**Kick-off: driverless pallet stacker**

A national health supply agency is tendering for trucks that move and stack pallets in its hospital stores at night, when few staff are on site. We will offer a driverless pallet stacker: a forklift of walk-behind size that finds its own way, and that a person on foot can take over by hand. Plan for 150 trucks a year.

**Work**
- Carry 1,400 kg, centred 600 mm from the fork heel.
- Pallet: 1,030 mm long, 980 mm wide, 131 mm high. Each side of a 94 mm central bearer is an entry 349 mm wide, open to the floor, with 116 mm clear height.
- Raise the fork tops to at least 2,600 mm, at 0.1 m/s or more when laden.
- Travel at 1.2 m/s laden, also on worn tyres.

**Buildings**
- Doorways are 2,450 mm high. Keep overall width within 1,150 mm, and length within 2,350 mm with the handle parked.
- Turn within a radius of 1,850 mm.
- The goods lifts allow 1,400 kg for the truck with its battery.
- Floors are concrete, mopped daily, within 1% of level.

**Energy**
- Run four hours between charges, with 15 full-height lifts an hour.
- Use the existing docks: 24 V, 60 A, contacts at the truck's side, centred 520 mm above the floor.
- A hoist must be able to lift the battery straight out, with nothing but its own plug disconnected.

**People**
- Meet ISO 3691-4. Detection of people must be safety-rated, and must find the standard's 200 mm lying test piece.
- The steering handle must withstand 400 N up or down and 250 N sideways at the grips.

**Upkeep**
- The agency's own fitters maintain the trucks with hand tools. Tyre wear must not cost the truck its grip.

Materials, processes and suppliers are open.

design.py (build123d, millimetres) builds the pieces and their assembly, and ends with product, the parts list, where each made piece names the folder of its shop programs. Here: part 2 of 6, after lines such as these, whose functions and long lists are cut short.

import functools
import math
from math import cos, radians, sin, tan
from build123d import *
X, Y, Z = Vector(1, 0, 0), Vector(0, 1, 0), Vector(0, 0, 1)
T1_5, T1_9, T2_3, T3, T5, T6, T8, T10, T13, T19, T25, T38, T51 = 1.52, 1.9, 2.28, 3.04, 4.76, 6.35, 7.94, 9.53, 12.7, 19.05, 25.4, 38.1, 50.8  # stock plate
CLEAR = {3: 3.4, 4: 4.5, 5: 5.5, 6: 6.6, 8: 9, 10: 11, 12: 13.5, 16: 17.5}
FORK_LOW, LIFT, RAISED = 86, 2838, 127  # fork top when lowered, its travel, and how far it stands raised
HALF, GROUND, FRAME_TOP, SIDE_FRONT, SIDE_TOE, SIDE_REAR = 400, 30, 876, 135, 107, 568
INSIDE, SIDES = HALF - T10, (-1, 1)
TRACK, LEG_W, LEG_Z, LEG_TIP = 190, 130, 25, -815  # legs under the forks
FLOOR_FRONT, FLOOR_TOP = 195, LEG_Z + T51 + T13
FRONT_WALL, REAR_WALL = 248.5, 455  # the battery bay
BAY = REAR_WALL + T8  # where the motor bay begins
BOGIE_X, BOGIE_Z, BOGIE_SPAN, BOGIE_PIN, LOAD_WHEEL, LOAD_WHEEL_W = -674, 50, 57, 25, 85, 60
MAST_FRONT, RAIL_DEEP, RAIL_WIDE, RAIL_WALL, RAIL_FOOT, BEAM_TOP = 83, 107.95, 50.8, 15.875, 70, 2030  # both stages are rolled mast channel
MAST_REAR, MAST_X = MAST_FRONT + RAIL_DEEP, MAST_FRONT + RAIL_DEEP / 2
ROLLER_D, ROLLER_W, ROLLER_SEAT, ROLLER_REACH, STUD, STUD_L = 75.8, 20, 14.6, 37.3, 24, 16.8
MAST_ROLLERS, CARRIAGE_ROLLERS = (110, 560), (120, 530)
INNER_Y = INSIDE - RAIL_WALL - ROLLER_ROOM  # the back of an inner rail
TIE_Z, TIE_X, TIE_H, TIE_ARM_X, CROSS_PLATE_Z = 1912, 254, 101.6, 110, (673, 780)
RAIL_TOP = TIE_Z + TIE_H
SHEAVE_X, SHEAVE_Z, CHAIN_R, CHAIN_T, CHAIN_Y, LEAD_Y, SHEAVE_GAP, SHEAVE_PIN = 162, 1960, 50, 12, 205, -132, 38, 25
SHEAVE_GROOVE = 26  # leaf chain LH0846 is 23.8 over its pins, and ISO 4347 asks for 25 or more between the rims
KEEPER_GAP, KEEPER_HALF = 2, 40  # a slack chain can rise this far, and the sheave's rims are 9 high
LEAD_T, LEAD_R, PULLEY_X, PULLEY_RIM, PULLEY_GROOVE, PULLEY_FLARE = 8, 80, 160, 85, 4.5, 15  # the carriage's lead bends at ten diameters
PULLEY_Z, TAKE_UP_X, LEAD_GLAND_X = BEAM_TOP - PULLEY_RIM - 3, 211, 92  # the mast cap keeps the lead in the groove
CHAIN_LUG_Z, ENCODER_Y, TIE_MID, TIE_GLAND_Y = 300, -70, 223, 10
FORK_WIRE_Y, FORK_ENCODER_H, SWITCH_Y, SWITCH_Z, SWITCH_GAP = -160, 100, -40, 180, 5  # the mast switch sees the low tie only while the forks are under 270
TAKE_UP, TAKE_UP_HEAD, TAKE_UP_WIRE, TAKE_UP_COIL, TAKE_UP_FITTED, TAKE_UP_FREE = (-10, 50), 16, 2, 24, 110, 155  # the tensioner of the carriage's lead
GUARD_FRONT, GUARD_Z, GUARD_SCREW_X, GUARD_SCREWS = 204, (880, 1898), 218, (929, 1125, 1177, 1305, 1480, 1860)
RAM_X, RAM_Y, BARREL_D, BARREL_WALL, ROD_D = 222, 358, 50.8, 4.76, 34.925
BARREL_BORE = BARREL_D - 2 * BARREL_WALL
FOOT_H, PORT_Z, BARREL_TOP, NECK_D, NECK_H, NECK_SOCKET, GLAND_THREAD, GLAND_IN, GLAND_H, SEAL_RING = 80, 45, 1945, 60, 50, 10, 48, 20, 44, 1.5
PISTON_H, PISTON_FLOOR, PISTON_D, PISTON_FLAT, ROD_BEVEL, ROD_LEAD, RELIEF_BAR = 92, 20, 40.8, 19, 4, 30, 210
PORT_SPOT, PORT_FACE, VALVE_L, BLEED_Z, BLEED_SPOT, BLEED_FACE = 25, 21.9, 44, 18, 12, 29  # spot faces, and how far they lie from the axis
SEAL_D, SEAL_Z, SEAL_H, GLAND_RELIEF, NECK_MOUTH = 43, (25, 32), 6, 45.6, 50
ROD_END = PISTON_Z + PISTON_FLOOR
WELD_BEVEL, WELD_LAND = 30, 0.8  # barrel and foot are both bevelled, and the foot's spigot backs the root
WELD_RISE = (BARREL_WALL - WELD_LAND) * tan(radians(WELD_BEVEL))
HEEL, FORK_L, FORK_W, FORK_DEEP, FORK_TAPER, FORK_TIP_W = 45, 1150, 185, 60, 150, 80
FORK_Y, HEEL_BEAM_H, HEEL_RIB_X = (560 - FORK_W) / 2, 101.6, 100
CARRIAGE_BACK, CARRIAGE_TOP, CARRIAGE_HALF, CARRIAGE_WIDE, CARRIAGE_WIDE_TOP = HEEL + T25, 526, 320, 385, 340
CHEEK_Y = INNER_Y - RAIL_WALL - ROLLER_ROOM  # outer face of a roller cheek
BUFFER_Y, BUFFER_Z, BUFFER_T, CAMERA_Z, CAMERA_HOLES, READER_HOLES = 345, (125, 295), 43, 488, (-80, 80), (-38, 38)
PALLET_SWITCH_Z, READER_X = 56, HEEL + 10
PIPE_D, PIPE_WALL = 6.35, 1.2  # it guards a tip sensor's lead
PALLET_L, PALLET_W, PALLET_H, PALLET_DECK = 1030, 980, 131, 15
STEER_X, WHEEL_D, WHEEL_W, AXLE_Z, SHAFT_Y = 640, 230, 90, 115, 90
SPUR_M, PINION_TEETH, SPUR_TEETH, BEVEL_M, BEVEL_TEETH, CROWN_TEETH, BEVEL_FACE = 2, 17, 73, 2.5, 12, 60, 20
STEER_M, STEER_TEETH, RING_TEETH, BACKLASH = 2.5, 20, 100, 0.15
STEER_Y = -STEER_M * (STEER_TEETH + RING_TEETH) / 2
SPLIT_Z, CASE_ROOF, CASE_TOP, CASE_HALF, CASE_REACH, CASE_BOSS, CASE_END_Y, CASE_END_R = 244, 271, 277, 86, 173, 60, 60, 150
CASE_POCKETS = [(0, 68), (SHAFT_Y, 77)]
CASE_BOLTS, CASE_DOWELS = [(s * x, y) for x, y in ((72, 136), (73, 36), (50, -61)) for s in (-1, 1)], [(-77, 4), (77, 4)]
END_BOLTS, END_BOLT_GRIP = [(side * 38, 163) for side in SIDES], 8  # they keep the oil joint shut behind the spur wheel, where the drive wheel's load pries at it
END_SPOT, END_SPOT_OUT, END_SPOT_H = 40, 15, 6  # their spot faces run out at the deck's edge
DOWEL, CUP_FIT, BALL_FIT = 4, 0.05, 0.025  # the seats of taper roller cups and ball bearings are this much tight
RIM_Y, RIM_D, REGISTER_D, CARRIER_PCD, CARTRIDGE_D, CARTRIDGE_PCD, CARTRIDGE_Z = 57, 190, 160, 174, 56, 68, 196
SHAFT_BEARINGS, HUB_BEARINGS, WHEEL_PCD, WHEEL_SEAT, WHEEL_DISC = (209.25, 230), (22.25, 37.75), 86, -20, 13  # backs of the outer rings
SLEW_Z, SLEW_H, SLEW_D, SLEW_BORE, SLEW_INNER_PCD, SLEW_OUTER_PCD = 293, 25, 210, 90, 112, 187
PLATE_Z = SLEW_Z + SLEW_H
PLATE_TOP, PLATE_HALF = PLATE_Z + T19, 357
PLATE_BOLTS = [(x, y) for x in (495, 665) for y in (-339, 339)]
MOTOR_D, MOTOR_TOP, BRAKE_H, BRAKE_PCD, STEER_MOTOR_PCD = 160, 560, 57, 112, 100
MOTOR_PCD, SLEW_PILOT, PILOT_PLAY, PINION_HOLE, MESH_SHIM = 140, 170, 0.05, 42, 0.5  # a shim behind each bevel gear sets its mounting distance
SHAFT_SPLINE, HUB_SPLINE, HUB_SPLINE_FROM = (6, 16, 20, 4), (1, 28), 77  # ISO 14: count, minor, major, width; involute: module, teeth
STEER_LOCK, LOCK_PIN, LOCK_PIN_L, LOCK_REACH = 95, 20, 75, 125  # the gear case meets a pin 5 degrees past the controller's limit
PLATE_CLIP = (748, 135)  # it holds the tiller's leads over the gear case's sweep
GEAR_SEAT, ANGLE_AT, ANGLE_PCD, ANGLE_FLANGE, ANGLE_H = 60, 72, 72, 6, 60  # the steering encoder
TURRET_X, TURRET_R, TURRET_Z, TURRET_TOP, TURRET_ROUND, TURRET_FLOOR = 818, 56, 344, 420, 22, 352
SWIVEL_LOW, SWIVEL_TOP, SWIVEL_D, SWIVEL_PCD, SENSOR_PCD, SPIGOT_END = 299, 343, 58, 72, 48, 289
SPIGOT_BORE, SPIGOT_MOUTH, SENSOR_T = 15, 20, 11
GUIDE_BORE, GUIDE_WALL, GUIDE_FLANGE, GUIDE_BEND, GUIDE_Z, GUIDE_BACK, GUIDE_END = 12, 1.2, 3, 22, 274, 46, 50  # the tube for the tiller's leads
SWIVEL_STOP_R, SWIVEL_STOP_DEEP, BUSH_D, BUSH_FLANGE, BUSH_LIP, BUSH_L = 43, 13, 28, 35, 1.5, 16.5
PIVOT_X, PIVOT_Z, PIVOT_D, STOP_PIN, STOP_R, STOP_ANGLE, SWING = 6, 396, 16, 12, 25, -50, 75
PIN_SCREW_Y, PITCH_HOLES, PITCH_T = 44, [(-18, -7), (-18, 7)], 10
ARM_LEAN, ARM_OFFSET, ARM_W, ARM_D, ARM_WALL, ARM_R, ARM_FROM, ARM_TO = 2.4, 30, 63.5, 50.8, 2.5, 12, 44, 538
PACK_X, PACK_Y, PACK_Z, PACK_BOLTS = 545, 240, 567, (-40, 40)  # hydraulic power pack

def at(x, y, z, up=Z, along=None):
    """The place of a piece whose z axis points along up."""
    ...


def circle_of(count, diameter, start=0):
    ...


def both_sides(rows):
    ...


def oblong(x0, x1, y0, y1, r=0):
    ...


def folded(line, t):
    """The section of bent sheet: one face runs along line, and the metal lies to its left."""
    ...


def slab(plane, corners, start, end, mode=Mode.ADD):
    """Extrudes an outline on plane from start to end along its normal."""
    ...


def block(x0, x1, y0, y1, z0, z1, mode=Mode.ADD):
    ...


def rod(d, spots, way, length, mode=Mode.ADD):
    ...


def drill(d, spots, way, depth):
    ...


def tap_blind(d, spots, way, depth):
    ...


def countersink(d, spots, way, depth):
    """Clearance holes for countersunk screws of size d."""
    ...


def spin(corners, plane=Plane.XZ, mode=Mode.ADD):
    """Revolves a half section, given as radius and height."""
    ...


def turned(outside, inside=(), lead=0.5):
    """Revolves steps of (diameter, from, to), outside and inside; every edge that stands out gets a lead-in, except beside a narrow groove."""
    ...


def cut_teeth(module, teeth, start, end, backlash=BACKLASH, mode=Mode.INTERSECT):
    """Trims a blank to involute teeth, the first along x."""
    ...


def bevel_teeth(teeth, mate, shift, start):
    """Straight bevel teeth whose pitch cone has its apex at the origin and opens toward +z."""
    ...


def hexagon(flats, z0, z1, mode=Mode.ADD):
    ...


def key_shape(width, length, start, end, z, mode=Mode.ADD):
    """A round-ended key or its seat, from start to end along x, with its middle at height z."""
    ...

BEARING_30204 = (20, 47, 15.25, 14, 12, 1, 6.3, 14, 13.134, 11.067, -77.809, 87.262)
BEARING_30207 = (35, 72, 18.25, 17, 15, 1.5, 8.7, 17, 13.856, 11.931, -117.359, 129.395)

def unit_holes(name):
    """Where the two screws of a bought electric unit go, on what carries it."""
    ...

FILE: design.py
def make_mast_foot():
    with BuildPart() as foot:
        block(SIDE_TOE, MAST_REAR, TRACK + LEG_W / 2, INSIDE, -T13 / 2, T13 / 2)
    return foot.part


def make_mast_strap():
    with BuildPart() as strap:
        slab(Plane.XZ, [(88, 1362, 5), (176, 1362, 8), (176, 1557, 8), (94, 1557, 8), (90, 1484, 20), (58, 1420, 12), (58, 1395, 12)], -T5 / 2, T5 / 2)
    return strap.part


ENCODER_HOLES = (ENCODER_Y - 33, ENCODER_Y + 33)


def make_anchor_tie():
    with BuildPart() as tie:
        block(FLOOR_FRONT + 1, FRONT_WALL + T8, -328, 328, 0, T19)
        drill(CLEAR[16], [(SHEAVE_X + CHAIN_R, y, 0) for y in (-CHAIN_Y, CHAIN_Y)], Z, T19)
        drill(25, [(TIE_MID, TIE_GLAND_Y, 0)], Z, T19)  # cable gland
        drill(15.5, [(TAKE_UP_X, LEAD_Y, 0)], Z, T19)  # the tensioner slides here
        tap_blind(5, [(TIE_MID, y, T19) for y in ENCODER_HOLES], -Z, 11)
    return tie.part


TAKE_UP_CLIP = TAKE_UP_FITTED + T19 - TAKE_UP[0]


def tensioner_sleeve_blank():
    with BuildPart() as blank:  # the spring stands on z = 0; a shoulder and a circlip end the travel
        shoulder, top = TAKE_UP_FITTED - TAKE_UP[1], TAKE_UP_CLIP + 5
        turned([(25, -TAKE_UP_HEAD, 0), (19, 0, shoulder), (15, shoulder, TAKE_UP_CLIP), (14.3, TAKE_UP_CLIP, TAKE_UP_CLIP + 1.1), (15, TAKE_UP_CLIP + 1.1, top)])
    return blank.part


def make_tensioner_sleeve():
    with BuildPart() as sleeve:  # a gland in its head grips the carriage's lead, which so follows the stretch and wear of the chains
        add(tensioner_sleeve_blank())
        drill(10, [(0, 0, -TAKE_UP_HEAD)], Z, TAKE_UP_HEAD + TAKE_UP_CLIP + 5)
        tap_blind(16, [(0, 0, -TAKE_UP_HEAD)], Z, 10.5)
    return sleeve.part


def make_tensioner_spring():
    with BuildPart() as spring:
        turned([(TAKE_UP_COIL, 0, TAKE_UP_FITTED)], [(TAKE_UP_COIL - 2 * TAKE_UP_WIRE, 0, TAKE_UP_FITTED)], 0)
    return spring.part


def make_cross_plate():
    with BuildPart() as plate:
        block(-T10, 0, -320, 320, *CROSS_PLATE_Z)
    return plate.part


def make_cylinder_collar():
    with BuildPart() as collar:  # it steadies the barrel, and braces the corner of the top tie
        half, back, out = BARREL_D / 2 + 0.5, TIE_X + T19, INSIDE + T19
        slab(Plane.XY, [(MAST_REAR + 6, 310, 5), (back, 310, 5), (back, out), (MAST_REAR, out), (MAST_REAR, RAM_Y + half), (RAM_X + half, RAM_Y + half, half),
                        (RAM_X + half, RAM_Y - half, half), (MAST_REAR + 6, RAM_Y - half)], -T10 / 2, T10 / 2)
    return collar.part


def make_top_tie():
    with BuildPart() as tie:
        block(0, T19, -INSIDE, INSIDE, TIE_Z, RAIL_TOP)
    return tie.part


def make_tie_arm():
    with BuildPart() as arm:  # it laps the back of an outer rail, and is welded all round
        slab(Plane.XZ, [(TIE_ARM_X, TIE_Z, 15), (TIE_X + T19, TIE_Z), (TIE_X + T19, RAIL_TOP), (TIE_ARM_X, RAIL_TOP, 15)], -T19 / 2, T19 / 2)
        drill(22, [(RAM_X, -T19 / 2, BARREL_TOP - NECK_SOCKET + BLEED_Z)], Y, T19)  # to reach the bleed screw
    return arm.part


def make_guard_bar():
    with BuildPart() as bar:
        block(MAST_REAR, MAST_REAR + 44.45, -T6 / 2, T6 / 2, GUARD_Z[0], GUARD_Z[1])
        drill(6, [(GUARD_SCREW_X, -T6 / 2, z) for z in GUARD_SCREWS], Y, T6)
    return bar.part


def make_guard():
    with BuildPart() as guard:
        out, back, r = INSIDE + 4, FRONT_WALL + 4, 12
        slab(Plane.XY, folded([(GUARD_FRONT, -out), (back, -out, r), (back, out, r), (GUARD_FRONT, out)], 4), *GUARD_Z)
        drill(7, [(GUARD_SCREW_X, -HALF, z) for z in GUARD_SCREWS], Y, 2 * HALF)
    return guard.part


def make_roller_stud():
    with BuildPart() as stud:
        end = ROLLER_SEAT + ROLLER_W
        turned([(STUD, -STUD_L, 0), (42, 0, ROLLER_SEAT - 0.05), (35, ROLLER_SEAT - 0.05, end - 3.95), (44, end - 3.95, end), (26, end, ROLLER_REACH)], lead=0)
        hexagon(12, ROLLER_REACH - 10, ROLLER_REACH, Mode.SUBTRACT)
    return stud.part


def make_mast_roller():
    with BuildPart() as roller:
        end = ROLLER_SEAT + ROLLER_W
        turned([(ROLLER_D, ROLLER_SEAT, end)], [(35.1, ROLLER_SEAT, end - 4), (45, end - 4, end)], 1)
    return roller.part


def make_low_tie():
    with BuildPart() as tie:
        block(-T13, 0, RAIL_WIDE - INNER_Y, INNER_Y - RAIL_WIDE, 90, 191.6)
    return tie.part


def make_mast_cap():
    with BuildPart() as cap:
        slab(Plane.XY, [(MAST_FRONT - 4, -345, 10), (MAST_REAR - 10, -345, 10), (FLOOR_FRONT, -386, 10), (FRONT_WALL, -386, 15), (FRONT_WALL, 386, 15), (FLOOR_FRONT, 386, 10),
                        (MAST_REAR - 10, 345, 10), (MAST_FRONT - 4, 345, 10)], 0, T25)
        drill(CLEAR[12], [(RAM_X, y, 0) for y in (-RAM_Y, RAM_Y)], Z, T25)
        tap_blind(5, [(TIE_MID, ENCODER_Y, 0)], Z, 10)
    return cap.part


def make_wire_eye():
    with BuildPart() as eye:
        rod(5, [(0, 0, 0)], -Z, 8)
        hexagon(8, 0, 4)
        slab(Plane.XZ, oblong(-4, 4, 3, 15, 3.5), -1.5, 1.5)
        drill(3, [(0, -1.5, 11)], Y, 3)
    return eye.part


def cap_bracket(drop):
    """A plate under the mast cap, with its pin at the origin."""
    with BuildPart() as plate:
        slab(Plane.XZ, [(-45, drop), (-28, -30, 22), (28, -30, 22), (45, drop)], -T10 / 2, T10 / 2)
        drill(SHEAVE_PIN, [(0, -T10 / 2, 0)], Y, T10)
    return plate.part


def make_sheave_bracket():
    return cap_bracket(BEAM_TOP - SHEAVE_Z)


def make_pulley_bracket():
    return cap_bracket(BEAM_TOP - PULLEY_Z)


def make_chain_keeper():
    with BuildPart() as keeper:  # it hangs from the mast cap, and follows the chain over its sheave
        slab(Plane.XZ, oblong(-KEEPER_HALF, KEEPER_HALF, CHAIN_R - 4, BEAM_TOP - SHEAVE_Z), -T13 / 2, T13 / 2)
        drill(2 * (CHAIN_R + KEEPER_GAP) + CHAIN_T, [(0, -T13 / 2, 0)], Y, T13)
    return keeper.part


SHEAVE_PIN_HALF = SHEAVE_GAP / 2 + T10


def make_sheave_pin():
    with BuildPart() as pin:
        d, end = SHEAVE_PIN - 0.03, SHEAVE_PIN_HALF + 0.1
        turned([(d, -end - 4, -end - 1.3), (23.9, -end - 1.3, -end), (d, -end, end), (23.9, end, end + 1.3), (d, end + 1.3, end + 4)])
    return pin.part


SHEAVE_BORE = [(55, -18, -12.7), (62 - BALL_FIT, -12.7, 12.7), (65, 12.7, 14.7), (62, 14.7, 18)]  # the bearing lies between a shoulder and a circlip


def make_sheave():
    with BuildPart() as sheave:
        tread, rim, half = 2 * CHAIN_R - CHAIN_T, 2 * CHAIN_R + 6, SHEAVE_GROOVE / 2
        turned([(rim, -18, -half), (tread, -half, half), (rim, half, 18)], SHEAVE_BORE)
    return sheave.part


GROOVE_R = LEAD_R - LEAD_T / 2 + PULLEY_GROOVE  # the centre of the groove's round


def lead_pulley_blank():
    with BuildPart() as blank:
        turned([(84, -18, -9), (2 * PULLEY_RIM, -9, 9), (84, 9, 18)], SHEAVE_BORE)
    return blank.part


def make_lead_pulley():
    with BuildPart() as pulley:
        add(lead_pulley_blank())
        apex, out = GROOVE_R - PULLEY_GROOVE / sin(radians(PULLEY_FLARE)), PULLEY_RIM + 1
        half = (out - apex) * tan(radians(PULLEY_FLARE))
        spin([(apex, 0, PULLEY_GROOVE), (out, -half), (out, half)], mode=Mode.SUBTRACT)
    return pulley.part


def make_sheave_bearing_outer():
    with BuildPart() as part:
        turned([(62, -12.7, 12.7)], [(36.1, -12.7, -8), (44.1, -8, 8), (36.1, 8, 12.7)], 0)
    return part.part


def make_sheave_bearing_inner():
    with BuildPart() as part:
        half = SHEAVE_GAP / 2 - 0.1
        turned([(36, -half, -7.95), (44, -7.95, 7.95), (36, 7.95, half)], [(SHEAVE_PIN, -half, half)], 0)
    return part.part


ANCHOR_H = 62


def make_chain_anchor():
    with BuildPart() as anchor:  # the comb that takes the chain's last leaves stands on an M16 stem
        rod(16, [(0, 0, -45)], Z, 75)
        slab(Plane.XZ, [(-10, 30), (10, 30), (10, ANCHOR_H + 12, 9), (-10, ANCHOR_H + 12, 9)], -13, 13)
        block(-10, 10, -7, 7, ANCHOR_H - 14, ANCHOR_H + 12, Mode.SUBTRACT)
        rod(5, [(0, -15, ANCHOR_H - 3)], Y, 30)
    return anchor.part


# ---------------------------------------------------------------- lift cylinders

def cylinder_foot_blank():
    with BuildPart() as blank:
        outer, spigot, top = BARREL_D / 2, BARREL_BORE / 2 - 0.1, FOOT_H + 10
        spin([(0, 0), (outer - 0.5, 0), (outer, 0.5), (outer, FOOT_H - WELD_RISE), (BARREL_BORE / 2 + WELD_LAND, FOOT_H), (spigot, FOOT_H), (spigot, top - 0.5), (spigot - 0.5, top), (0, top)])
    return blank.part


def make_cylinder_foot():
    with BuildPart() as foot:
        add(cylinder_foot_blank())
        tap_blind(12, [(0, 0, 0)], Z, 20)
        drill(10, [(0, 0, FOOT_H + 10)], -Z, FOOT_H + 16 - PORT_Z)
        drill(PORT_SPOT, [(PORT_FACE, 0, PORT_Z)], X, 5)
        tap_blind(16, [(PORT_FACE, 0, PORT_Z)], -X, 13)  # port ISO 9974 M16 x 1.5
        drill(8, [(BARREL_D / 2, 0, PORT_Z)], -X, BARREL_D / 2)
    return foot.part


def make_barrel():
    with BuildPart() as tube:
        inner, outer, seam = BARREL_BORE / 2, BARREL_D / 2, FLOOR_TOP + FOOT_H
        spin([(inner, seam), (inner + WELD_LAND, seam), (outer, seam + WELD_RISE), (outer, BARREL_TOP), (inner, BARREL_TOP)])
    return tube.part


def cylinder_neck_blank():
    with BuildPart() as blank:
        turned([(NECK_D, 0, NECK_H)], [(BARREL_D + 0.2, 0, NECK_SOCKET), (42, NECK_SOCKET, 24), (GLAND_THREAD + 1, 24, 29), (GLAND_THREAD, 29, NECK_H - 4.5), (NECK_MOUTH, NECK_H - 4.5, NECK_H)])
    return blank.part


def make_cylinder_neck():
    with BuildPart() as neck:
        add(cylinder_neck_blank())
        drill(BLEED_SPOT, [(0, BLEED_FACE, BLEED_Z)], Y, 2)
        drill(6, [(0, BLEED_FACE, BLEED_Z)], -Y, 12)  # air is bled here, at the top of the oil
    return neck.part


def gland_blank():
    with BuildPart() as blank:  # its iron bore guides the rod in oil, under the rod seal and the wiper; an O-ring lies behind the thread
        guide, (low, high) = ROD_D + 0.12, SEAL_Z
        turned([(GLAND_THREAD, 0, GLAND_IN - 4), (GLAND_RELIEF, GLAND_IN - 4, GLAND_IN), (NECK_D, GLAND_IN, GLAND_H)],
               [(guide, 0, low), (SEAL_D, low, high), (guide, high, GLAND_H - 5), (SEAL_D, GLAND_H - 5, GLAND_H)])
    return blank.part


def make_gland():
    with BuildPart() as gland:
        add(gland_blank())
        for side in (X, -X):
            drill(5, [side * NECK_D / 2 + Z * 35.5], -side, 4)  # for a hook spanner
    return gland.part


def make_rod_seal():
    with BuildPart() as seal:  # its heel lies on z = 0, and its lips spread toward the oil
        inner, outer = ROD_D / 2, SEAL_D / 2
        spin([(inner, 0), (outer, 0), (outer + 0.3, SEAL_H), (outer - 1, SEAL_H), ((inner + outer) / 2, SEAL_H / 2), (inner + 1, SEAL_H), (inner - 0.3, SEAL_H)])
    return seal.part


def make_piston_rod():
    with BuildPart() as bar:
        spin([(0, ROD_END), (ROD_D / 2, ROD_END), (ROD_D / 2, BEAM_TOP - ROD_BEVEL), (ROD_D / 2 - ROD_BEVEL * tan(radians(ROD_LEAD)), BEAM_TOP), (0, BEAM_TOP)])  # the bevel leads the seals on
        tap_blind(12, [(0, 0, BEAM_TOP)], -Z, 24)
        tap_blind(10, [(0, 0, ROD_END)], Z, 20)
    return bar.part


def piston_blank():
    with BuildPart() as blank:
        turned([(PISTON_D, 0, PISTON_H)], [(0, 0, PISTON_FLOOR), (ROD_D + 0.08, PISTON_FLOOR, PISTON_H)])
        drill(CLEAR[10], [(0, 0, 0)], Z, PISTON_FLOOR)
    return blank.part


def make_piston():
    with BuildPart() as piston:  # it has no seal: it guides the rod's foot, and meets the gland at the end of the stroke
        add(piston_blank())
        block(PISTON_FLAT, PISTON_D, -PISTON_D, PISTON_D, 0, PISTON_H, Mode.SUBTRACT)  # oil and air pass here
    return piston.part


def make_burst_valve():
    with BuildPart() as valve:  # its shoulder lies on z = 0
        turned([(16, -12, 0), (23.9, 0, 4), (16, 4, VALVE_L)], lead=0)
        hexagon(24, 4, 30)
        drill(7, [(0, 0, -12)], Z, VALVE_L + 12)
    return valve.part


def make_power_pack():
    with BuildPart() as pack:  # tank below, valve block with pump, motor above
        block(BAY - PACK_X, 58, -60, 60, -32, 33)
        slab(Plane.XY, oblong(-75, 75, -120, 75, 40), -222, -32)
        spin([(0, 33), (62, 33), (62, 245, 10), (0, 245)])
        rod(36, [(58, 28, 0)], X, 62)  # lowering valve
        rod(18, [(58, -30, 0)], X, 26)  # relief valve
        rod(30, [(35, -88, -32)], Z, 25)  # filler and breather
        rod(8, [(-30, y, 245) for y in (-20, 20)], Z, 14)
        for y in (-60, 60):
            rod(20, [(-15, y, 0)], Y * (y / 60), 10)
            drill(8, [(-15, y * 70 / 60, 0)], Y * (-y / 60), 30)
        drill(10, [(BAY - PACK_X, y, 0) for y in PACK_BOLTS], X, 22)
    return pack.part


# ---------------------------------------------------------------- carriage

FORK_TIP, FORK_UNDER, FORK_BOTTOM = HEEL - FORK_L, FORK_LOW - T6, FORK_LOW - FORK_DEEP
FORK_NECK = FORK_TIP + FORK_TAPER
BAR_END, NOSE_LAP = FORK_NECK + 16, 90


def make_carriage_plate():
    with BuildPart() as plate:  # it reaches down beside the legs, so that the forks butt on it with their whole depth
        inner, outer = FORK_Y - FORK_W / 2 + T19, FORK_Y + FORK_W / 2 - T19
        edge = [(inner, FORK_BOTTOM), (inner, FORK_UNDER, 8), (outer, FORK_UNDER, 8), (outer, FORK_BOTTOM), (BUFFER_Y, FORK_BOTTOM, 15), (CARRIAGE_WIDE, FORK_LOW, 15),
                (CARRIAGE_WIDE, CARRIAGE_WIDE_TOP, 30), (CARRIAGE_HALF, CARRIAGE_WIDE_TOP + 10, 15), (CARRIAGE_HALF, CARRIAGE_TOP, 15)]
        slab(Plane.YZ, both_sides(edge), 0, T25)
        window = [(140, 482, 12), (228, 482, 12), (228, 345, 12), (160, 338, 10), (150, 266, 12), (112, 266, 12), (112, 318, 12), (140, 345, 10)]  # to reach a chain anchor
        for side in SIDES:
            slab(Plane.YZ, [(side * y, z, r) for y, z, r in window], 0, T25, Mode.SUBTRACT)
        drill(CLEAR[8], [(0, y, z) for y in (-BUFFER_Y, BUFFER_Y) for z in BUFFER_Z], X, T25)
        drill(CLEAR[5], [(0, y, CAMERA_Z) for y in CAMERA_HOLES], X, T25)
        drill(16, [(0, 0, CAMERA_Z)], X, T25)
        drill(18, [(0, 0, PALLET_SWITCH_Z)], X, T25)
        tap_blind(5, [(T25, y, z) for y, z in unit_holes("Carriage junction")], -X, 11)
        tap_blind(5, [(READER_X - HEEL, y, CARRIAGE_TOP) for y in READER_HOLES], -Z, 11)
    return plate.part


def make_roller_cheek():
    with BuildPart() as cheek:  # it stands in line with a fork's outer bar, and backs its whole depth
        back, top = MAST_X + 34, CARRIAGE_ROLLERS[1] + 34
        slab(Plane.XZ, [(CARRIAGE_BACK, FORK_BOTTOM), (HEEL_RIB_X, FORK_BOTTOM, 15), (HEEL_RIB_X, FORK_LOW, 10), (back, FORK_LOW, 25), (back, top, 25), (MAST_X - 20, top, 25),
                        (CARRIAGE_BACK, CARRIAGE_TOP - 4)], -T19 / 2, T19 / 2)
        drill(STUD, [(MAST_X, -T19 / 2, z) for z in CARRIAGE_ROLLERS], Y, T19)
    return cheek.part


def make_heel_beam():
    with BuildPart() as beam:  # it takes the moment of the forks' inner bars to the cheeks
        block(CARRIAGE_BACK, CARRIAGE_BACK + T38, T19 - CHEEK_Y, CHEEK_Y - T19, FORK_LOW, FORK_LOW + HEEL_BEAM_H)
    return beam.part


def make_heel_rib():
    with BuildPart() as rib:  # behind an inner bar
        slab(Plane.XZ, [(CARRIAGE_BACK, FORK_BOTTOM), (HEEL_RIB_X, FORK_BOTTOM, 15), (HEEL_RIB_X, FORK_LOW), (CARRIAGE_BACK, FORK_LOW)], -T19 / 2, T19 / 2)
    return rib.part


def make_chain_lug():
    with BuildPart() as lug:
        tip, front, back = -LEAD_Y - 20, LEAD_GLAND_X - 16, MAST_X + 12
        slab(Plane.XY, [(CARRIAGE_BACK, 172), (front, 162, 8), (front, tip, 15), (back, tip, 20), (back, CHEEK_Y - T19), (CARRIAGE_BACK, CHEEK_Y - T19)], -T19 / 2, T19 / 2)
        drill(CLEAR[16], [(SHEAVE_X - CHAIN_R, CHAIN_Y, -T19 / 2)], Z, T19)
        drill(16, [(LEAD_GLAND_X, -LEAD_Y, -T19 / 2)], Z, T19)  # cable gland
        tap_blind(5, [(MAST_X, -FORK_WIRE_Y, T19 / 2)], -Z, 10)  # for the eye of the forks' draw wire
    return lug.part


def make_fork_blade():
    with BuildPart() as blade:
        edge = [(HEEL, FORK_W / 2), (FORK_NECK, FORK_W / 2, 100), (FORK_TIP, FORK_TIP_W / 2, 20)]
        slab(Plane.XY, edge + [(x, -y, *r) for x, y, *r in edge[::-1]], FORK_UNDER, FORK_LOW)
        slab(Plane.XY, oblong(BOGIE_X - 95, BOGIE_X + 95, -39, 39, 12), FORK_UNDER, FORK_LOW, Mode.SUBTRACT)  # the load wheels rise into this window
    return blade.part


def make_fork_bar():
    with BuildPart() as bar:
        slab(Plane.XZ, [(BAR_END, FORK_UNDER), (BAR_END, FORK_UNDER - 10), (BAR_END + 45, FORK_BOTTOM + 8, 30), (FORK_NECK + 220, FORK_BOTTOM), (HEEL, FORK_BOTTOM), (HEEL, FORK_UNDER)], -T19 / 2, T19 / 2)
    return bar.part


NOSE_X, NOSE_H, NOSE_R = FORK_TIP + 8, T38, 3 * T5
NOSE_LEG = [(BAR_END + NOSE_LAP, FORK_W / 2 - T19), (FORK_NECK - 35, FORK_W / 2 - T19, NOSE_R), (NOSE_X, FORK_TIP_W / 2 - 6, NOSE_R)]
NOSE_LINE = NOSE_LEG + [(x, -y, *r) for x, y, *r in NOSE_LEG[::-1]]  # the outside of the bent flat bar
PIPE_X, PIPE_Y, TIP_Z = (BAR_END + NOSE_LAP + 34, HEEL_RIB_X), FORK_Y - FORK_W / 2 + T19 + PIPE_D / 2, FORK_UNDER - NOSE_H / 2


def make_lead_pipe():
    with BuildPart() as pipe:
        turned([(PIPE_D, *PIPE_X)], [(PIPE_D - 2 * PIPE_WALL, *PIPE_X)], 0)
    return pipe.part


def make_fork_nose():
    with BuildPart() as nose:  # its legs lap the insides of both bars, and are welded to them all round
        slab(Plane.XY, folded(NOSE_LINE, T5), FORK_UNDER - NOSE_H, FORK_UNDER)
        drill(12, [(NOSE_X, 0, FORK_UNDER - NOSE_H / 2)], X, T5)
    return nose.part


def make_heel_buffer():
    with BuildPart() as buffer:
        block(-BUFFER_T, 0, -38, 38, FORK_LOW + 4, CARRIAGE_WIDE_TOP - 4)
        fillet(buffer.edges().filter_by(Axis.X), 24)
        fillet(buffer.faces().sort_by(Axis.X)[0].edges(), 12)
        drill(8, [(0, 0, z) for z in BUFFER_Z], -X, 18)
    return buffer.part


def make_pallet_camera():
    with BuildPart() as camera:
        slab(Plane.YZ, oblong(-114, 114, -22, 22, 5), -28, 0)
        drill(18, [(-28, y, 0) for y in (-75, 0, 75)], X, 1)
        drill(5, [(0, y, 0) for y in CAMERA_HOLES], -X, 12)
    return camera.part


def make_code_reader():
    with BuildPart() as reader:
        slab(Plane.XY, oblong(-12, 12, -46, 46, 4), 0, 12)
        slab(Plane.YZ, oblong(-31, 31, 12, 97, 5), -20, 20)
        drill(30, [(-20, 0, 62)], X, 1.5)
        drill(CLEAR[5], [(0, y, 0) for y in READER_HOLES], Z, 12)
    return reader.part


@functools.cache
def barrel_sensor(d, length):
    with BuildPart() as sensor:
        rod(d, [(0, 0, 0)], -Z, length)
    return sensor.part


def make_pallet():
    with BuildPart() as pallet:
        block(-PALLET_L, 0, -PALLET_W / 2, PALLET_W / 2, 0, PALLET_DECK)
        for y in (47 - PALLET_W / 2, 0, PALLET_W / 2 - 47):
            block(-PALLET_L, 0, y - 47, y + 47, PALLET_DECK - PALLET_H, 2 * PALLET_DECK - PALLET_H)
            for x in (-PALLET_L, -PALLET_L / 2 - 70, -140):
                block(x, x + 140, y - 47, y + 47, 2 * PALLET_DECK - PALLET_H, 0)
    return pallet.part


# ---------------------------------------------------------------- drive unit

def make_drive_plate():
    with BuildPart() as plate:
        edge = [(BAY + 4, PLATE_HALF, 12), (690, PLATE_HALF, 12), (733, 170, 30), (778, 125, 20), (778, 50, 15), (TURRET_X + 48, 50, 40)]
        slab(Plane.XY, edge + [(x, -y, r) for x, y, r in edge[::-1]], 0, T19)
        for d, x, y in PLATE_BORES:
            drill(d, [(x, y, 0)], Z, T19)
        drill(CLEAR[10], [(x, y, 0) for x, y in PLATE_BOLTS], Z, T19)
        drill(8, [(STEER_X + x, y, 0) for x, y in SLEW_SCREWS + STEER_MOTOR_SCREWS], Z, T19)
        drill(6, [(TURRET_X + x, y, 0) for x, y in circle_of(3, SWIVEL_PCD)], Z, T19)
        drill(5, [(STEER_X + x, y, 0) for x, y in ANGLE_SCREWS], Z, T19)
        drill(STOP_PIN, [(TURRET_X - SWIVEL_STOP_R, 0, T19)], -Z, SWIVEL_STOP_DEEP)
        drill(LOCK_PIN, [(STEER_X + x, y, 0) for x, y in LOCK_PINS], Z, T19)
        tap_blind(5, [(*PLATE_CLIP, 0)], Z, 9)
    return plate.part


ANGLE_X, ANGLE_Y = -STEER_Y * cos(radians(ANGLE_AT)), -STEER_Y * sin(radians(ANGLE_AT))
ANGLE_SCREWS = [(ANGLE_X + x, ANGLE_Y + y) for x, y in circle_of(3, ANGLE_PCD, ANGLE_AT)]
LOCK_PINS = [tuple(Vector(-side * (CASE_HALF + LOCK_PIN / 2), LOCK_REACH).rotate(Axis.Z, side * STEER_LOCK))[:2] for side in SIDES]
PLATE_BORES = [(SLEW_PILOT, STEER_X, 0), (GEAR_SEAT, STEER_X, STEER_Y), (GEAR_SEAT, STEER_X + ANGLE_X, ANGLE_Y), (SWIVEL_D, TURRET_X, 0)]
SLEW_SCREWS, RING_SCREWS, RING_DOWEL, MOTOR_SCREWS = circle_of(8, SLEW_OUTER_PCD, 22.5), circle_of(6, SLEW_INNER_PCD, 30), (SLEW_INNER_PCD / 2, 0), circle_of(4, MOTOR_PCD, 45)
STEER_MOTOR_SCREWS = [(x, STEER_Y + y) for x, y in circle_of(4, STEER_MOTOR_PCD, 45)]


def make_slewing_outer():
    with BuildPart() as part:
        spin([(76.05, 0), (SLEW_D / 2, 0), (SLEW_D / 2, SLEW_H), (76.05, SLEW_H), (76.05, 17.5), (81.05, SLEW_H / 2), (76.05, 7.5)])
        turned([(SLEW_PILOT - PILOT_PLAY, SLEW_H - 1, SLEW_H + 4)], [(MOTOR_D + 3, SLEW_H - 1, SLEW_H + 4)])  # its pilot in the drive plate
        drill(CLEAR[8], [(x, y, 0) for x, y in SLEW_SCREWS], Z, SLEW_H)
        drill(14, [(x, y, 0) for x, y in SLEW_SCREWS], Z, 9)
    return part.part


def make_slewing_inner():
    with BuildPart() as part:
        spin([(SLEW_BORE / 2, 0), (76, 0), (76, 7.5), (81, SLEW_H / 2), (76, 17.5), (76, SLEW_H), (SLEW_BORE / 2, SLEW_H)])
        drill(8, [(x, y, 0) for x, y in RING_SCREWS], Z, 21)
        drill(6, [(x, y, SLEW_H) for x, y in MOTOR_SCREWS], -Z, 12)
    return part.part


def ring_gear_blank():
    with BuildPart() as blank:
        turned([(136, CASE_TOP, CASE_TOP + 2), (STEER_M * (RING_TEETH + 2), CASE_TOP + 2, SLEW_Z - 2), (136, SLEW_Z - 2, SLEW_Z), (SLEW_BORE - PILOT_PLAY, SLEW_Z, SLEW_Z + 5)],
               [(CASE_BOSS + PILOT_PLAY, CASE_TOP, SLEW_Z + 5)])
    return blank.part


def make_ring_gear():
    with BuildPart() as gear:
        add(ring_gear_blank())
        cut_teeth(STEER_M, RING_TEETH, CASE_TOP, PLATE_Z)
        drill(CLEAR[8], [(x, y, CASE_TOP) for x, y in RING_SCREWS], Z, SLEW_Z - CASE_TOP)
        drill(DOWEL, [(*RING_DOWEL, CASE_TOP)], Z, SLEW_Z - CASE_TOP)
    return gear.part


STEER_PINION_Z, STEER_SET_Z = (CASE_TOP + 2, SLEW_Z + 1, 310), 302
KEYWAYS = {15: (5, 9.8), 20: (6, 12.8)}  # bore: width, and how far it reaches from the axis (DIN 6885)


def keyway(bore, z0, z1):
    width, reach = KEYWAYS[bore]
    block(0, reach, -width / 2, width / 2, z0, z1, Mode.SUBTRACT)

def steering_pinion_blank():
    with BuildPart() as blank:
        low, mid, top = STEER_PINION_Z
        turned([(STEER_M * (STEER_TEETH + 2), low, mid), (40, mid, top)], [(20, low, top)])
    return blank.part


def make_steering_pinion():
    with BuildPart() as gear:
        add(steering_pinion_blank())
        cut_teeth(STEER_M, STEER_TEETH, CASE_TOP, PLATE_Z)
        keyway(20, CASE_TOP, PLATE_Z)
        drill(6, [(0, -20, STEER_SET_Z)], Y, 12)
    return gear.part


def make_steering_motor():
    with BuildPart() as motor:  # planetary gear, motor and encoder
        slab(Plane.XY, oblong(-45, 45, -45, 45, 8), 0, 10)
        turned([(GEAR_SEAT, -5, 0), (76, 0, 100), (70, 100, 104), (78, 104, 225), (58, 225, 255)], [(20.1, -5, 10), (40.1, 10, 30), (0, 30, 255)], 0)
        block(-15, 15, -52, -35, 180, 215)
        drill(CLEAR[8], [(x, y - STEER_Y, 0) for x, y in STEER_MOTOR_SCREWS], Z, 10)
    return motor.part


def make_steering_shaft():
    with BuildPart() as shaft:
        turned([(20, STEER_PINION_Z[0], PLATE_TOP + 10.05), (40, PLATE_TOP + 10.05, PLATE_TOP + 29.95)], lead=0)
        key_shape(6, 25, 6.5, 11, 295, Mode.SUBTRACT)
    return shaft.part


def make_steering_encoder():
    with BuildPart() as encoder:
        turned([(GEAR_SEAT, -5, 0), (84, 0, ANGLE_FLANGE), (58, ANGLE_FLANGE, ANGLE_H)], [(12.1, -5, 10), (24.1, 10, 24), (0, 24, ANGLE_H)], 0)
        rod(12, [(0, y, ANGLE_H) for y in (-14, 14)], Z, 10)  # a socket for each channel
        drill(CLEAR[5], [(x - ANGLE_X, y - ANGLE_Y, 0) for x, y in ANGLE_SCREWS], Z, ANGLE_FLANGE)
    return encoder.part


def make_encoder_wheel():
    with BuildPart() as wheel:
        low, mid, _ = STEER_PINION_Z
        turned([(STEER_M * (STEER_TEETH + 2), low, mid), (12, mid, PLATE_TOP + 10.05), (24, PLATE_TOP + 10.05, PLATE_TOP + 23.95)], lead=0)
        cut_teeth(STEER_M, STEER_TEETH, low, PLATE_TOP + ANGLE_H)
    return wheel.part


def make_traction_motor():
    with BuildPart() as motor:  # four tie bolts hold it from above; it lifts out with its seal and pinion
        turned([(SLEW_BORE - PILOT_PLAY, PLATE_Z - 4, PLATE_Z), (150, PLATE_Z, PLATE_Z + 3), (MOTOR_D, PLATE_Z + 3, 365), (150, 365, 520), (MOTOR_D, 520, MOTOR_TOP)],
               [(35, PLATE_Z - 4, PLATE_Z + 3), (20.1, PLATE_Z + 3, 350), (88, 350, 525), (20.1, 525, MOTOR_TOP)], 0)
        with Locations((0, 0, 442.5)), PolarLocations(75.5, 24):
            Box(8, 4, 155)  # cooling ribs
        block(-100, -70, -40, 40, 505, 552)  # terminal box
        rod(8, [(-90, y, 552) for y in (-24, 0, 24)], Z, 12)
        rod(12, [(72, y, MOTOR_TOP) for y in (-9, 9)], Z, 10)  # a socket for each channel of the encoder
        drill(CLEAR[6], [(x, y, PLATE_Z) for x, y in MOTOR_SCREWS], Z, MOTOR_TOP - PLATE_Z)
        drill(6, [(x, y, MOTOR_TOP) for x, y in circle_of(3, BRAKE_PCD)], -Z, 16)
    return motor.part


PINION_Z = (250, 270)


def make_traction_rotor():
    with BuildPart() as rotor:
        low, top = PINION_Z
        turned([(15, low - 3.5, low - 1.1), (14.3, low - 1.1, low), (15, low, top), (20, top, 350.05), (87, 350.05, 524.95), (20, 524.95, MOTOR_TOP + 32)], lead=0)
        key_shape(5, 16, 4.5, 8, (low + top) / 2, Mode.SUBTRACT)
        key_shape(6, 18, 6.5, 11, MOTOR_TOP + 19, Mode.SUBTRACT)
    return rotor.part


def make_brake():
    with BuildPart() as brake:
        turned([(128, 0, 9), (122, 9, 25), (128, 25, BRAKE_H)], [(42, 0, 9), (98, 9, 18.1), (42, 18.1, BRAKE_H)], 0)
        drill(CLEAR[6], [(x, y, 0) for x, y in circle_of(3, BRAKE_PCD)], Z, BRAKE_H)
    return brake.part


def make_brake_disc():
    with BuildPart() as disc:
        turned([(96, 9.05, 18.05), (34, 18.05, 29)], [(20, 9.05, 29)], 0)
        keyway(20, 0, 30)
    return disc.part


def motor_pinion_blank():
    with BuildPart() as blank:
        turned([(SPUR_M * (PINION_TEETH + 2), *PINION_Z)], [(15, *PINION_Z)])
    return blank.part


def make_motor_pinion():
    with BuildPart() as gear:
        add(motor_pinion_blank())
        cut_teeth(SPUR_M, PINION_TEETH, *PINION_Z)
        keyway(15, *PINION_Z)
    return gear.part


SPUR_SEAT, SPUR_Z, SPUR_NUT = SHAFT_BEARINGS[1] + BEARING_30204[2], (251, 269), 261
PINION_SEAT = SHAFT_BEARINGS[0] - BEARING_30204[2] - MESH_SHIM


def spline_section(play=0, stock=0):
    """The bevel shaft's straight-sided spline, centred on its minor diameter."""
    count, minor, major, width = SHAFT_SPLINE
    with BuildSketch() as section:
        with PolarLocations(major / 2, count):
            Rectangle(major, width + play / 5)
        Circle(major / 2 + play, mode=Mode.INTERSECT)
        Circle(minor / 2 - stock)
    return section.sketch.face()


def spur_wheel_blank():
    with BuildPart() as blank:
        turned([(32, SPUR_SEAT, SPUR_Z[0]), (SPUR_M * (SPUR_TEETH + 2), *SPUR_Z)], [(SHAFT_SPLINE[1], SPUR_SEAT, SPUR_NUT), (48, SPUR_NUT, SPUR_Z[1])])
    return blank.part


def make_spur_wheel():
    with BuildPart() as gear:
        add(spur_wheel_blank())
        cut_teeth(SPUR_M, SPUR_TEETH, SPUR_SEAT, SPUR_Z[1])
        extrude(Pos(0, 0, SPUR_SEAT) * spline_section(0.2), amount=SPUR_NUT - SPUR_SEAT, dir=Z, mode=Mode.SUBTRACT)
    return gear.part


def make_bevel_shaft():
    with BuildPart() as shaft:  # z = 0 is the wheel's axle
        seat, low, top = PINION_SEAT - AXLE_Z, SPUR_SEAT - AXLE_Z - 0.5, SPUR_NUT - AXLE_Z
        spin([(0, 55.7), (9.6, 55.7), (13, 75.4), (14, 77.5), (14, seat), (10.01, seat), (10.01, low), (8, low), (8, top + 9), (0, top + 9)])
        extrude(Pos(0, 0, low) * spline_section(), amount=top - 0.5 - low, dir=Z)
        bevel_teeth(BEVEL_TEETH, CROWN_TEETH, 0.4, 0)
    return shaft.part


def cone_spacer(bearing, backs, outer):
    """It lies between the inner rings of two taper roller bearings, and is faced at assembly to leave them 0.03 of end play under the tightened nut or screw."""
    bore, _, width, cone, *_ = bearing
    low, high = backs[0] - width + cone, backs[1] + width - cone
    with BuildPart() as spacer:
        turned([(outer, low, high)], [(bore + 0.2, low, high)], 0.3)
    return spacer.part


def make_shaft_spacer():
    return cone_spacer(BEARING_30204, SHAFT_BEARINGS, 27)


def make_hub_spacer():
    return cone_spacer(BEARING_30207, HUB_BEARINGS, 43)


CROWN_HUB, CROWN_FACE = HUB_BEARINGS[1] + BEARING_30207[2], 95


def make_crown_wheel():
    with BuildPart() as wheel:  # z = 0 is the axis of the bevel shaft
        hub, face, land = SHAFT_Y - CROWN_HUB - MESH_SHIM, SHAFT_Y - CROWN_FACE, SHAFT_Y - HUB_SPLINE_FROM - 1
        spin([(13, face), (24, face), (24, 16), (52, 16), (54.8, 14), (74.2, 18.9), (73, 26), (24, 26), (24, hub), (15, hub), (15, land), (13, land)])
        bevel_teeth(CROWN_TEETH, BEVEL_TEETH, -0.4, 3)
        cut_teeth(*HUB_SPLINE, face, land, 0, Mode.SUBTRACT)
    return wheel.part


def case_outline():
    with BuildSketch() as plan:
        Rectangle(2 * CASE_HALF, 400)
        Circle(CASE_REACH, mode=Mode.INTERSECT)
        with Locations((0, CASE_END_Y)):
            Circle(CASE_END_R, mode=Mode.INTERSECT)
    return plan.sketch.face()


def case_port(turn, z):
    """A place on the gear case's short end, square to it."""
    return Pos(0, CASE_END_Y, 0) * Rot(0, 0, turn) * at(0, -CASE_END_R, z, -Y)


FILLER, BREATHER = case_port(-8, 260), case_port(8, 265)


def make_breather():
    with BuildPart() as vent:
        turned([(10, -8, 1), (12, 1, 11)], lead=0.3)
        hexagon(13, 1, 6)
        drill(4, [(0, 0, -8)], Z, 17)
        drill(2, [(-6, 0, 8)], X, 12)
    return vent.part


def make_gear_case():
    with BuildPart() as case:
        extrude(Pos(0, 0, SPLIT_Z) * case_outline(), amount=CASE_TOP - SPLIT_Z, dir=Z)
        rod(CASE_BOSS, [(0, 0, CASE_TOP)], Z, 8)
        for y, r in CASE_POCKETS:
            drill(2 * r, [(0, y, SPLIT_Z)], Z, CASE_ROOF - SPLIT_Z)
        drill(PINION_HOLE, [(0, 0, CASE_ROOF)], Z, 14)
        countersink(8, [(x, y, CASE_ROOF) for x, y in RING_SCREWS], Z, CASE_TOP - CASE_ROOF)
        drill(DOWEL, [(*RING_DOWEL, CASE_ROOF)], Z, CASE_TOP - CASE_ROOF)
        tap_blind(8, [(x, y, SPLIT_Z) for x, y in CASE_BOLTS], Z, 18)
        tap_blind(5, [(x, y, SPLIT_Z) for x, y in END_BOLTS], Z, 14)
        drill(DOWEL, [(x, y, SPLIT_Z) for x, y in CASE_DOWELS], Z, 12)
        for d, port in ((12, FILLER), (10, BREATHER)):
            drill(d, [port.position], -Plane(port).z_dir, 30)
    return case.part


DECK_UNDER, DECK_DRAFT, CHAMBER_R, CHAMBER_BACK, SEAT_END, DRAIN_Z = 233, 1.5, 77.5, 114, 180, 46
WHEEL_PLANE = Plane((0, 0, AXLE_Z), x_dir=X, z_dir=Z)  # half sections about the wheel's axle


def housing_body(stock=0):
    """The gear housing's outside; stock is left for machining on the rim and on top."""
    with BuildPart() as body:
        rise = tan(radians(DECK_DRAFT))
        extrude(Pos(0, 0, DECK_UNDER) * case_outline(), amount=20, dir=Z)
        slab(Plane.XZ, [(-100, DECK_UNDER + 100 * rise), (0, DECK_UNDER), (100, DECK_UNDER + 100 * rise), (100, SPLIT_Z + stock), *([(0, SPLIT_Z + stock + 100 * rise)] if stock else []),
                        (-100, SPLIT_Z + stock)], -200, 200, Mode.INTERSECT)
        spin([(0, RIM_Y - 3.5 * stock), (RIM_D / 2, RIM_Y - stock), (RIM_D / 2, 75, 3), (86, 79, 4), (86, 120, 14), (0, 127)], WHEEL_PLANE)
        with BuildSketch(Plane.XY.offset(155)), Locations((0, SHAFT_Y + 0.5)):
            Ellipse(50, 33)
        extrude(amount=DECK_UNDER + 5 - 155)
    return body.part


def chamber(front):
    return [(0, front), (CHAMBER_R, front), (CHAMBER_R, CHAMBER_BACK - 2, 8), (0, CHAMBER_BACK + 4)]


HOUSING_SCREWS, CARTRIDGE_SCREWS = circle_of(6, CARRIER_PCD), circle_of(4, CARTRIDGE_PCD, 45)
CARTRIDGE_THREAD, END_BOLT_SEATS = 9, [(x, y, SPLIT_Z - END_BOLT_GRIP) for x, y in END_BOLTS]


# Housing and case are one oil room. Filled with 1 l of 80W-90 to the plug in the case, it covers all four taper roller bearings and the hub's seal, and the spur gears dip 4 deep.
# It drains at the bottom of the housing, and breathes over the oil. Joint faces and screws are set with sealant.
# The two are bolted up empty, set to the spur gears' centre distance, and both dowel holes are reamed through the deck into the case in one pass; they then stay a pair.
def make_gear_housing():
    with BuildPart() as housing:
        add(housing_body())
        spin(chamber(RIM_Y), WHEEL_PLANE, Mode.SUBTRACT)
        drill(REGISTER_D, [(0, RIM_Y, AXLE_Z)], Y, 6)
        drill(CARTRIDGE_D, [(0, SHAFT_Y, SPLIT_Z)], -Z, SPLIT_Z - SEAT_END)
        tap_blind(6, [(x, RIM_Y, AXLE_Z + z) for x, z in HOUSING_SCREWS], Y, 12)
        tap_blind(5, [(x, SHAFT_Y + y, SPLIT_Z) for x, y in CARTRIDGE_SCREWS], -Z, CARTRIDGE_THREAD)
        for x, y in CASE_BOLTS:
            countersink(8, [(x, y, bolt_seat(x))], Z, 12)
            drill(2.24 * 8, [(x, y, bolt_seat(x))], -Z, 1)
        drill(CLEAR[5], END_BOLT_SEATS, Z, END_BOLT_GRIP)
        drill(END_SPOT, [(x, y + END_SPOT_OUT, z) for x, y, z in END_BOLT_SEATS], -Z, END_SPOT_H)
        drill(DOWEL, [(x, y, DECK_UNDER) for x, y in CASE_DOWELS], Z, 12)
        drill(12, [(0, 130, DRAIN_Z)], -Y, 26)  # drain
    return housing.part


def bolt_seat(x):
    return DECK_UNDER + abs(x) * tan(radians(DECK_DRAFT))


def cartridge_blank():
    with BuildPart() as blank:
        low, high = SHAFT_BEARINGS
        turned([(CARTRIDGE_D - 0.04, CARTRIDGE_Z, SPLIT_Z), (84, SPLIT_Z, SPLIT_Z + 5)], [(47 - CUP_FIT, CARTRIDGE_Z, low), (42, low, high), (47 - CUP_FIT, high, SPLIT_Z + 5)])
    return blank.part


def make_cartridge():
    with BuildPart() as sleeve:
        add(cartridge_blank())
        countersink(5, [(x, y, SPLIT_Z + 5) for x, y in CARTRIDGE_SCREWS], -Z, 5)
    return sleeve.part


CARRIER_FACE, CARRIER_END = RIM_Y - 10, -6


def hub_carrier_blank():
    with BuildPart() as blank:  # z runs along the axle
        outer, inner = HUB_BEARINGS
        turned([(92, CARRIER_END, CARRIER_FACE), (RIM_D, CARRIER_FACE, RIM_Y), (REGISTER_D - 0.12, RIM_Y, RIM_Y + 4)],
               [(72 - CUP_FIT, CARRIER_END, outer), (62, outer, inner), (72 - CUP_FIT, inner, RIM_Y + 4)])
    return blank.part


def make_hub_carrier():
    with BuildPart() as carrier:
        add(hub_carrier_blank())
        countersink(6, [(x, y, CARRIER_FACE) for x, y in HOUSING_SCREWS], Z, 10)
    return carrier.part


WHEEL_SCREWS, SPLINE_PLAY = circle_of(5, WHEEL_PCD), 0.04
SPLINE_TIP = 29.8  # as in DIN 5480, the spline bears on its flanks, and its tips stay 0.2 modules under the hub's root circle of 30


def wheel_shaft_blank():
    with BuildPart() as shaft:
        collar, relief = HUB_BEARINGS[0] - BEARING_30207[2], HUB_SPLINE_FROM - 11  # the hob runs out over the relief
        turned([(59.9, WHEEL_SEAT - 10, WHEEL_SEAT), (110, WHEEL_SEAT, WHEEL_SEAT + 12), (48, WHEEL_SEAT + 12, collar), (35.02, collar, CROWN_HUB - 0.5), (30, CROWN_HUB - 0.5, relief),
                (25, relief, HUB_SPLINE_FROM), (SPLINE_TIP, HUB_SPLINE_FROM, CROWN_FACE - 0.5)])
    return shaft.part


def make_wheel_shaft():
    with BuildPart() as splined:
        add(wheel_shaft_blank())
        cut_teeth(*HUB_SPLINE, HUB_SPLINE_FROM, CROWN_FACE, SPLINE_PLAY)
    with BuildPart() as shaft:
        add(wheel_shaft_blank())
        block(-16, 16, -16, 16, HUB_SPLINE_FROM, CROWN_FACE, Mode.SUBTRACT)
        add(splined.part)
        drill(10, [(x, y, WHEEL_SEAT) for x, y in WHEEL_SCREWS], Z, 12)
        tap_blind(10, [(0, 0, CROWN_FACE - 0.5)], -Z, 24)
    return shaft.part


def make_end_washer():
    with BuildPart() as washer:
        rod(46, [(0, 0, 0)], Z, T8)
        drill(CLEAR[10], [(0, 0, 0)], Z, T8)
    return washer.part


def make_drive_tyre():
    with BuildPart() as tyre:
        half = WHEEL_W / 2
        spin([(93, -half), (WHEEL_D / 2, 5 - half, 5), (WHEEL_D / 2, half - 5, 5), (93, half)])
    return tyre.part


def make_drive_rim():
    with BuildPart() as rim:
        half, out = WHEEL_W / 2, WHEEL_SEAT - WHEEL_DISC
        spin([(30, out), (85, out, 4), (86, -half), (93, -half), (93, half), (86, half), (85, WHEEL_SEAT, 4), (30, WHEEL_SEAT)])
        drill(CLEAR[10], [(x, y, out) for x, y in WHEEL_SCREWS], Z, WHEEL_DISC)
    return rim.part


# ---------------------------------------------------------------- tiller

def swivel_housing_blank():
    with BuildPart() as blank:
        low, high = SWIVEL_LOW + BUSH_LIP, SWIVEL_TOP - BUSH_LIP
        turned([(SWIVEL_D - 0.06, SWIVEL_LOW, PLATE_TOP), (104, PLATE_TOP, SWIVEL_TOP)], [(BUSH_FLANGE + 1, SWIVEL_LOW, low), (BUSH_D, low, high), (BUSH_FLANGE + 1, high, SWIVEL_TOP)])
    return blank.part


def make_swivel_housing():
    with BuildPart() as housing:
        add(swivel_housing_blank())
        countersink(6, [(x, y, SWIVEL_TOP) for x, y in circle_of(3, SWIVEL_PCD)], -Z, SWIVEL_TOP - PLATE_TOP)
        drill(STOP_PIN, [(-SWIVEL_STOP_R, 0, PLATE_TOP)], Z, SWIVEL_TOP - PLATE_TOP)
        tap_blind(3, [(x, y, SWIVEL_LOW) for x, y in circle_of(2, SENSOR_PCD, 90)], Z, 7)
    return housing.part


def make_swivel_sensor():
    with BuildPart() as sensor:
        turned([(62, -SENSOR_T, 0)], [(35, -SENSOR_T, -2), (40, -2, 0)])
        drill(CLEAR[3], [(x, y, 0) for x, y in circle_of(2, SENSOR_PCD, 90)], -Z, SENSOR_T)
    return sensor.part


GUIDE_SEAT, GUIDE_TOP = SWIVEL_LOW - SENSOR_T - GUIDE_FLANGE, TURRET_FLOOR + 1


def make_lead_guide():
    with BuildPart() as guide:  # it stands still: it lines the turret's bore, and carries the leads back and aside, out of the gear case's sweep
        rod(58, [(0, 0, GUIDE_SEAT)], Z, GUIDE_FLANGE)
        for d, mode in ((GUIDE_BORE + 2 * GUIDE_WALL, Mode.ADD), (GUIDE_BORE, Mode.SUBTRACT)):
            with BuildLine() as path:
                Line((0, 0, GUIDE_TOP), (0, 0, GUIDE_Z + GUIDE_BEND))
                TangentArc((0, 0, GUIDE_Z + GUIDE_BEND), (GUIDE_BEND, 0, GUIDE_Z), tangent=-Z)
                Line((GUIDE_BEND, 0, GUIDE_Z), (GUIDE_BACK - GUIDE_BEND, 0, GUIDE_Z))
                TangentArc((GUIDE_BACK - GUIDE_BEND, 0, GUIDE_Z), (GUIDE_BACK, GUIDE_BEND, GUIDE_Z), tangent=X)
                Line((GUIDE_BACK, GUIDE_BEND, GUIDE_Z), (GUIDE_BACK, GUIDE_END, GUIDE_Z))
            with BuildSketch(Plane.XY.offset(GUIDE_TOP)):
                Circle(d / 2)
            sweep(path=path.wire(), mode=mode)
        drill(CLEAR[3], [(x, y, GUIDE_SEAT) for x, y in circle_of(2, SENSOR_PCD, 90)], Z, GUIDE_FLANGE)
    return guide.part


STOP_AT = (PIVOT_X + STOP_R * cos(radians(STOP_ANGLE)), PIVOT_Z + STOP_R * sin(radians(STOP_ANGLE)))
TURRET_SLOT = oblong(-32, 80, -ARM_W / 2 - T6 - 0.6, ARM_W / 2 + T6 + 0.6, 10)
STOP_GROOVE, STOP_GROOVE_DEEP = STOP_PIN + 0.4, 5.5
PIN_SCREWS = [(PIVOT_X, PIN_SCREW_Y, PIVOT_Z + PIVOT_D / 2), (STOP_AT[0], PIN_SCREW_Y, STOP_AT[1] + STOP_PIN / 2)]  # where the tips of two set screws bear
PIN_SPOT, PIN_SPOT_Z = 8, (415, 409)  # spot faces in the dome, so that the set screws' drills start square


def turret_blank():
    with BuildPart() as blank:
        clip, bore, mouth, knee = SWIVEL_LOW - 1.3, SPIGOT_BORE / 2, SPIGOT_MOUTH / 2, GUIDE_Z + GUIDE_BEND
        spin([(bore, knee), (mouth, knee), (mouth, SPIGOT_END), (12, SPIGOT_END), (12.5, SPIGOT_END + 0.5), (12.5, clip), (11.95, clip), (11.95, SWIVEL_LOW), (12.5, SWIVEL_LOW), (12.5, SWIVEL_TOP), (BUSH_FLANGE / 2, SWIVEL_TOP),
              (BUSH_FLANGE / 2, TURRET_Z), (TURRET_R, TURRET_Z), (TURRET_R, TURRET_TOP, TURRET_ROUND), (0, TURRET_TOP), (0, TURRET_FLOOR + 4), (bore, TURRET_FLOOR + 4)])
    return blank.part


def stop_groove():
    with BuildSketch() as groove:
        SlotArc(Edge.make_circle(SWIVEL_STOP_R, start_angle=90, end_angle=270), STOP_GROOVE)
    return groove.sketch
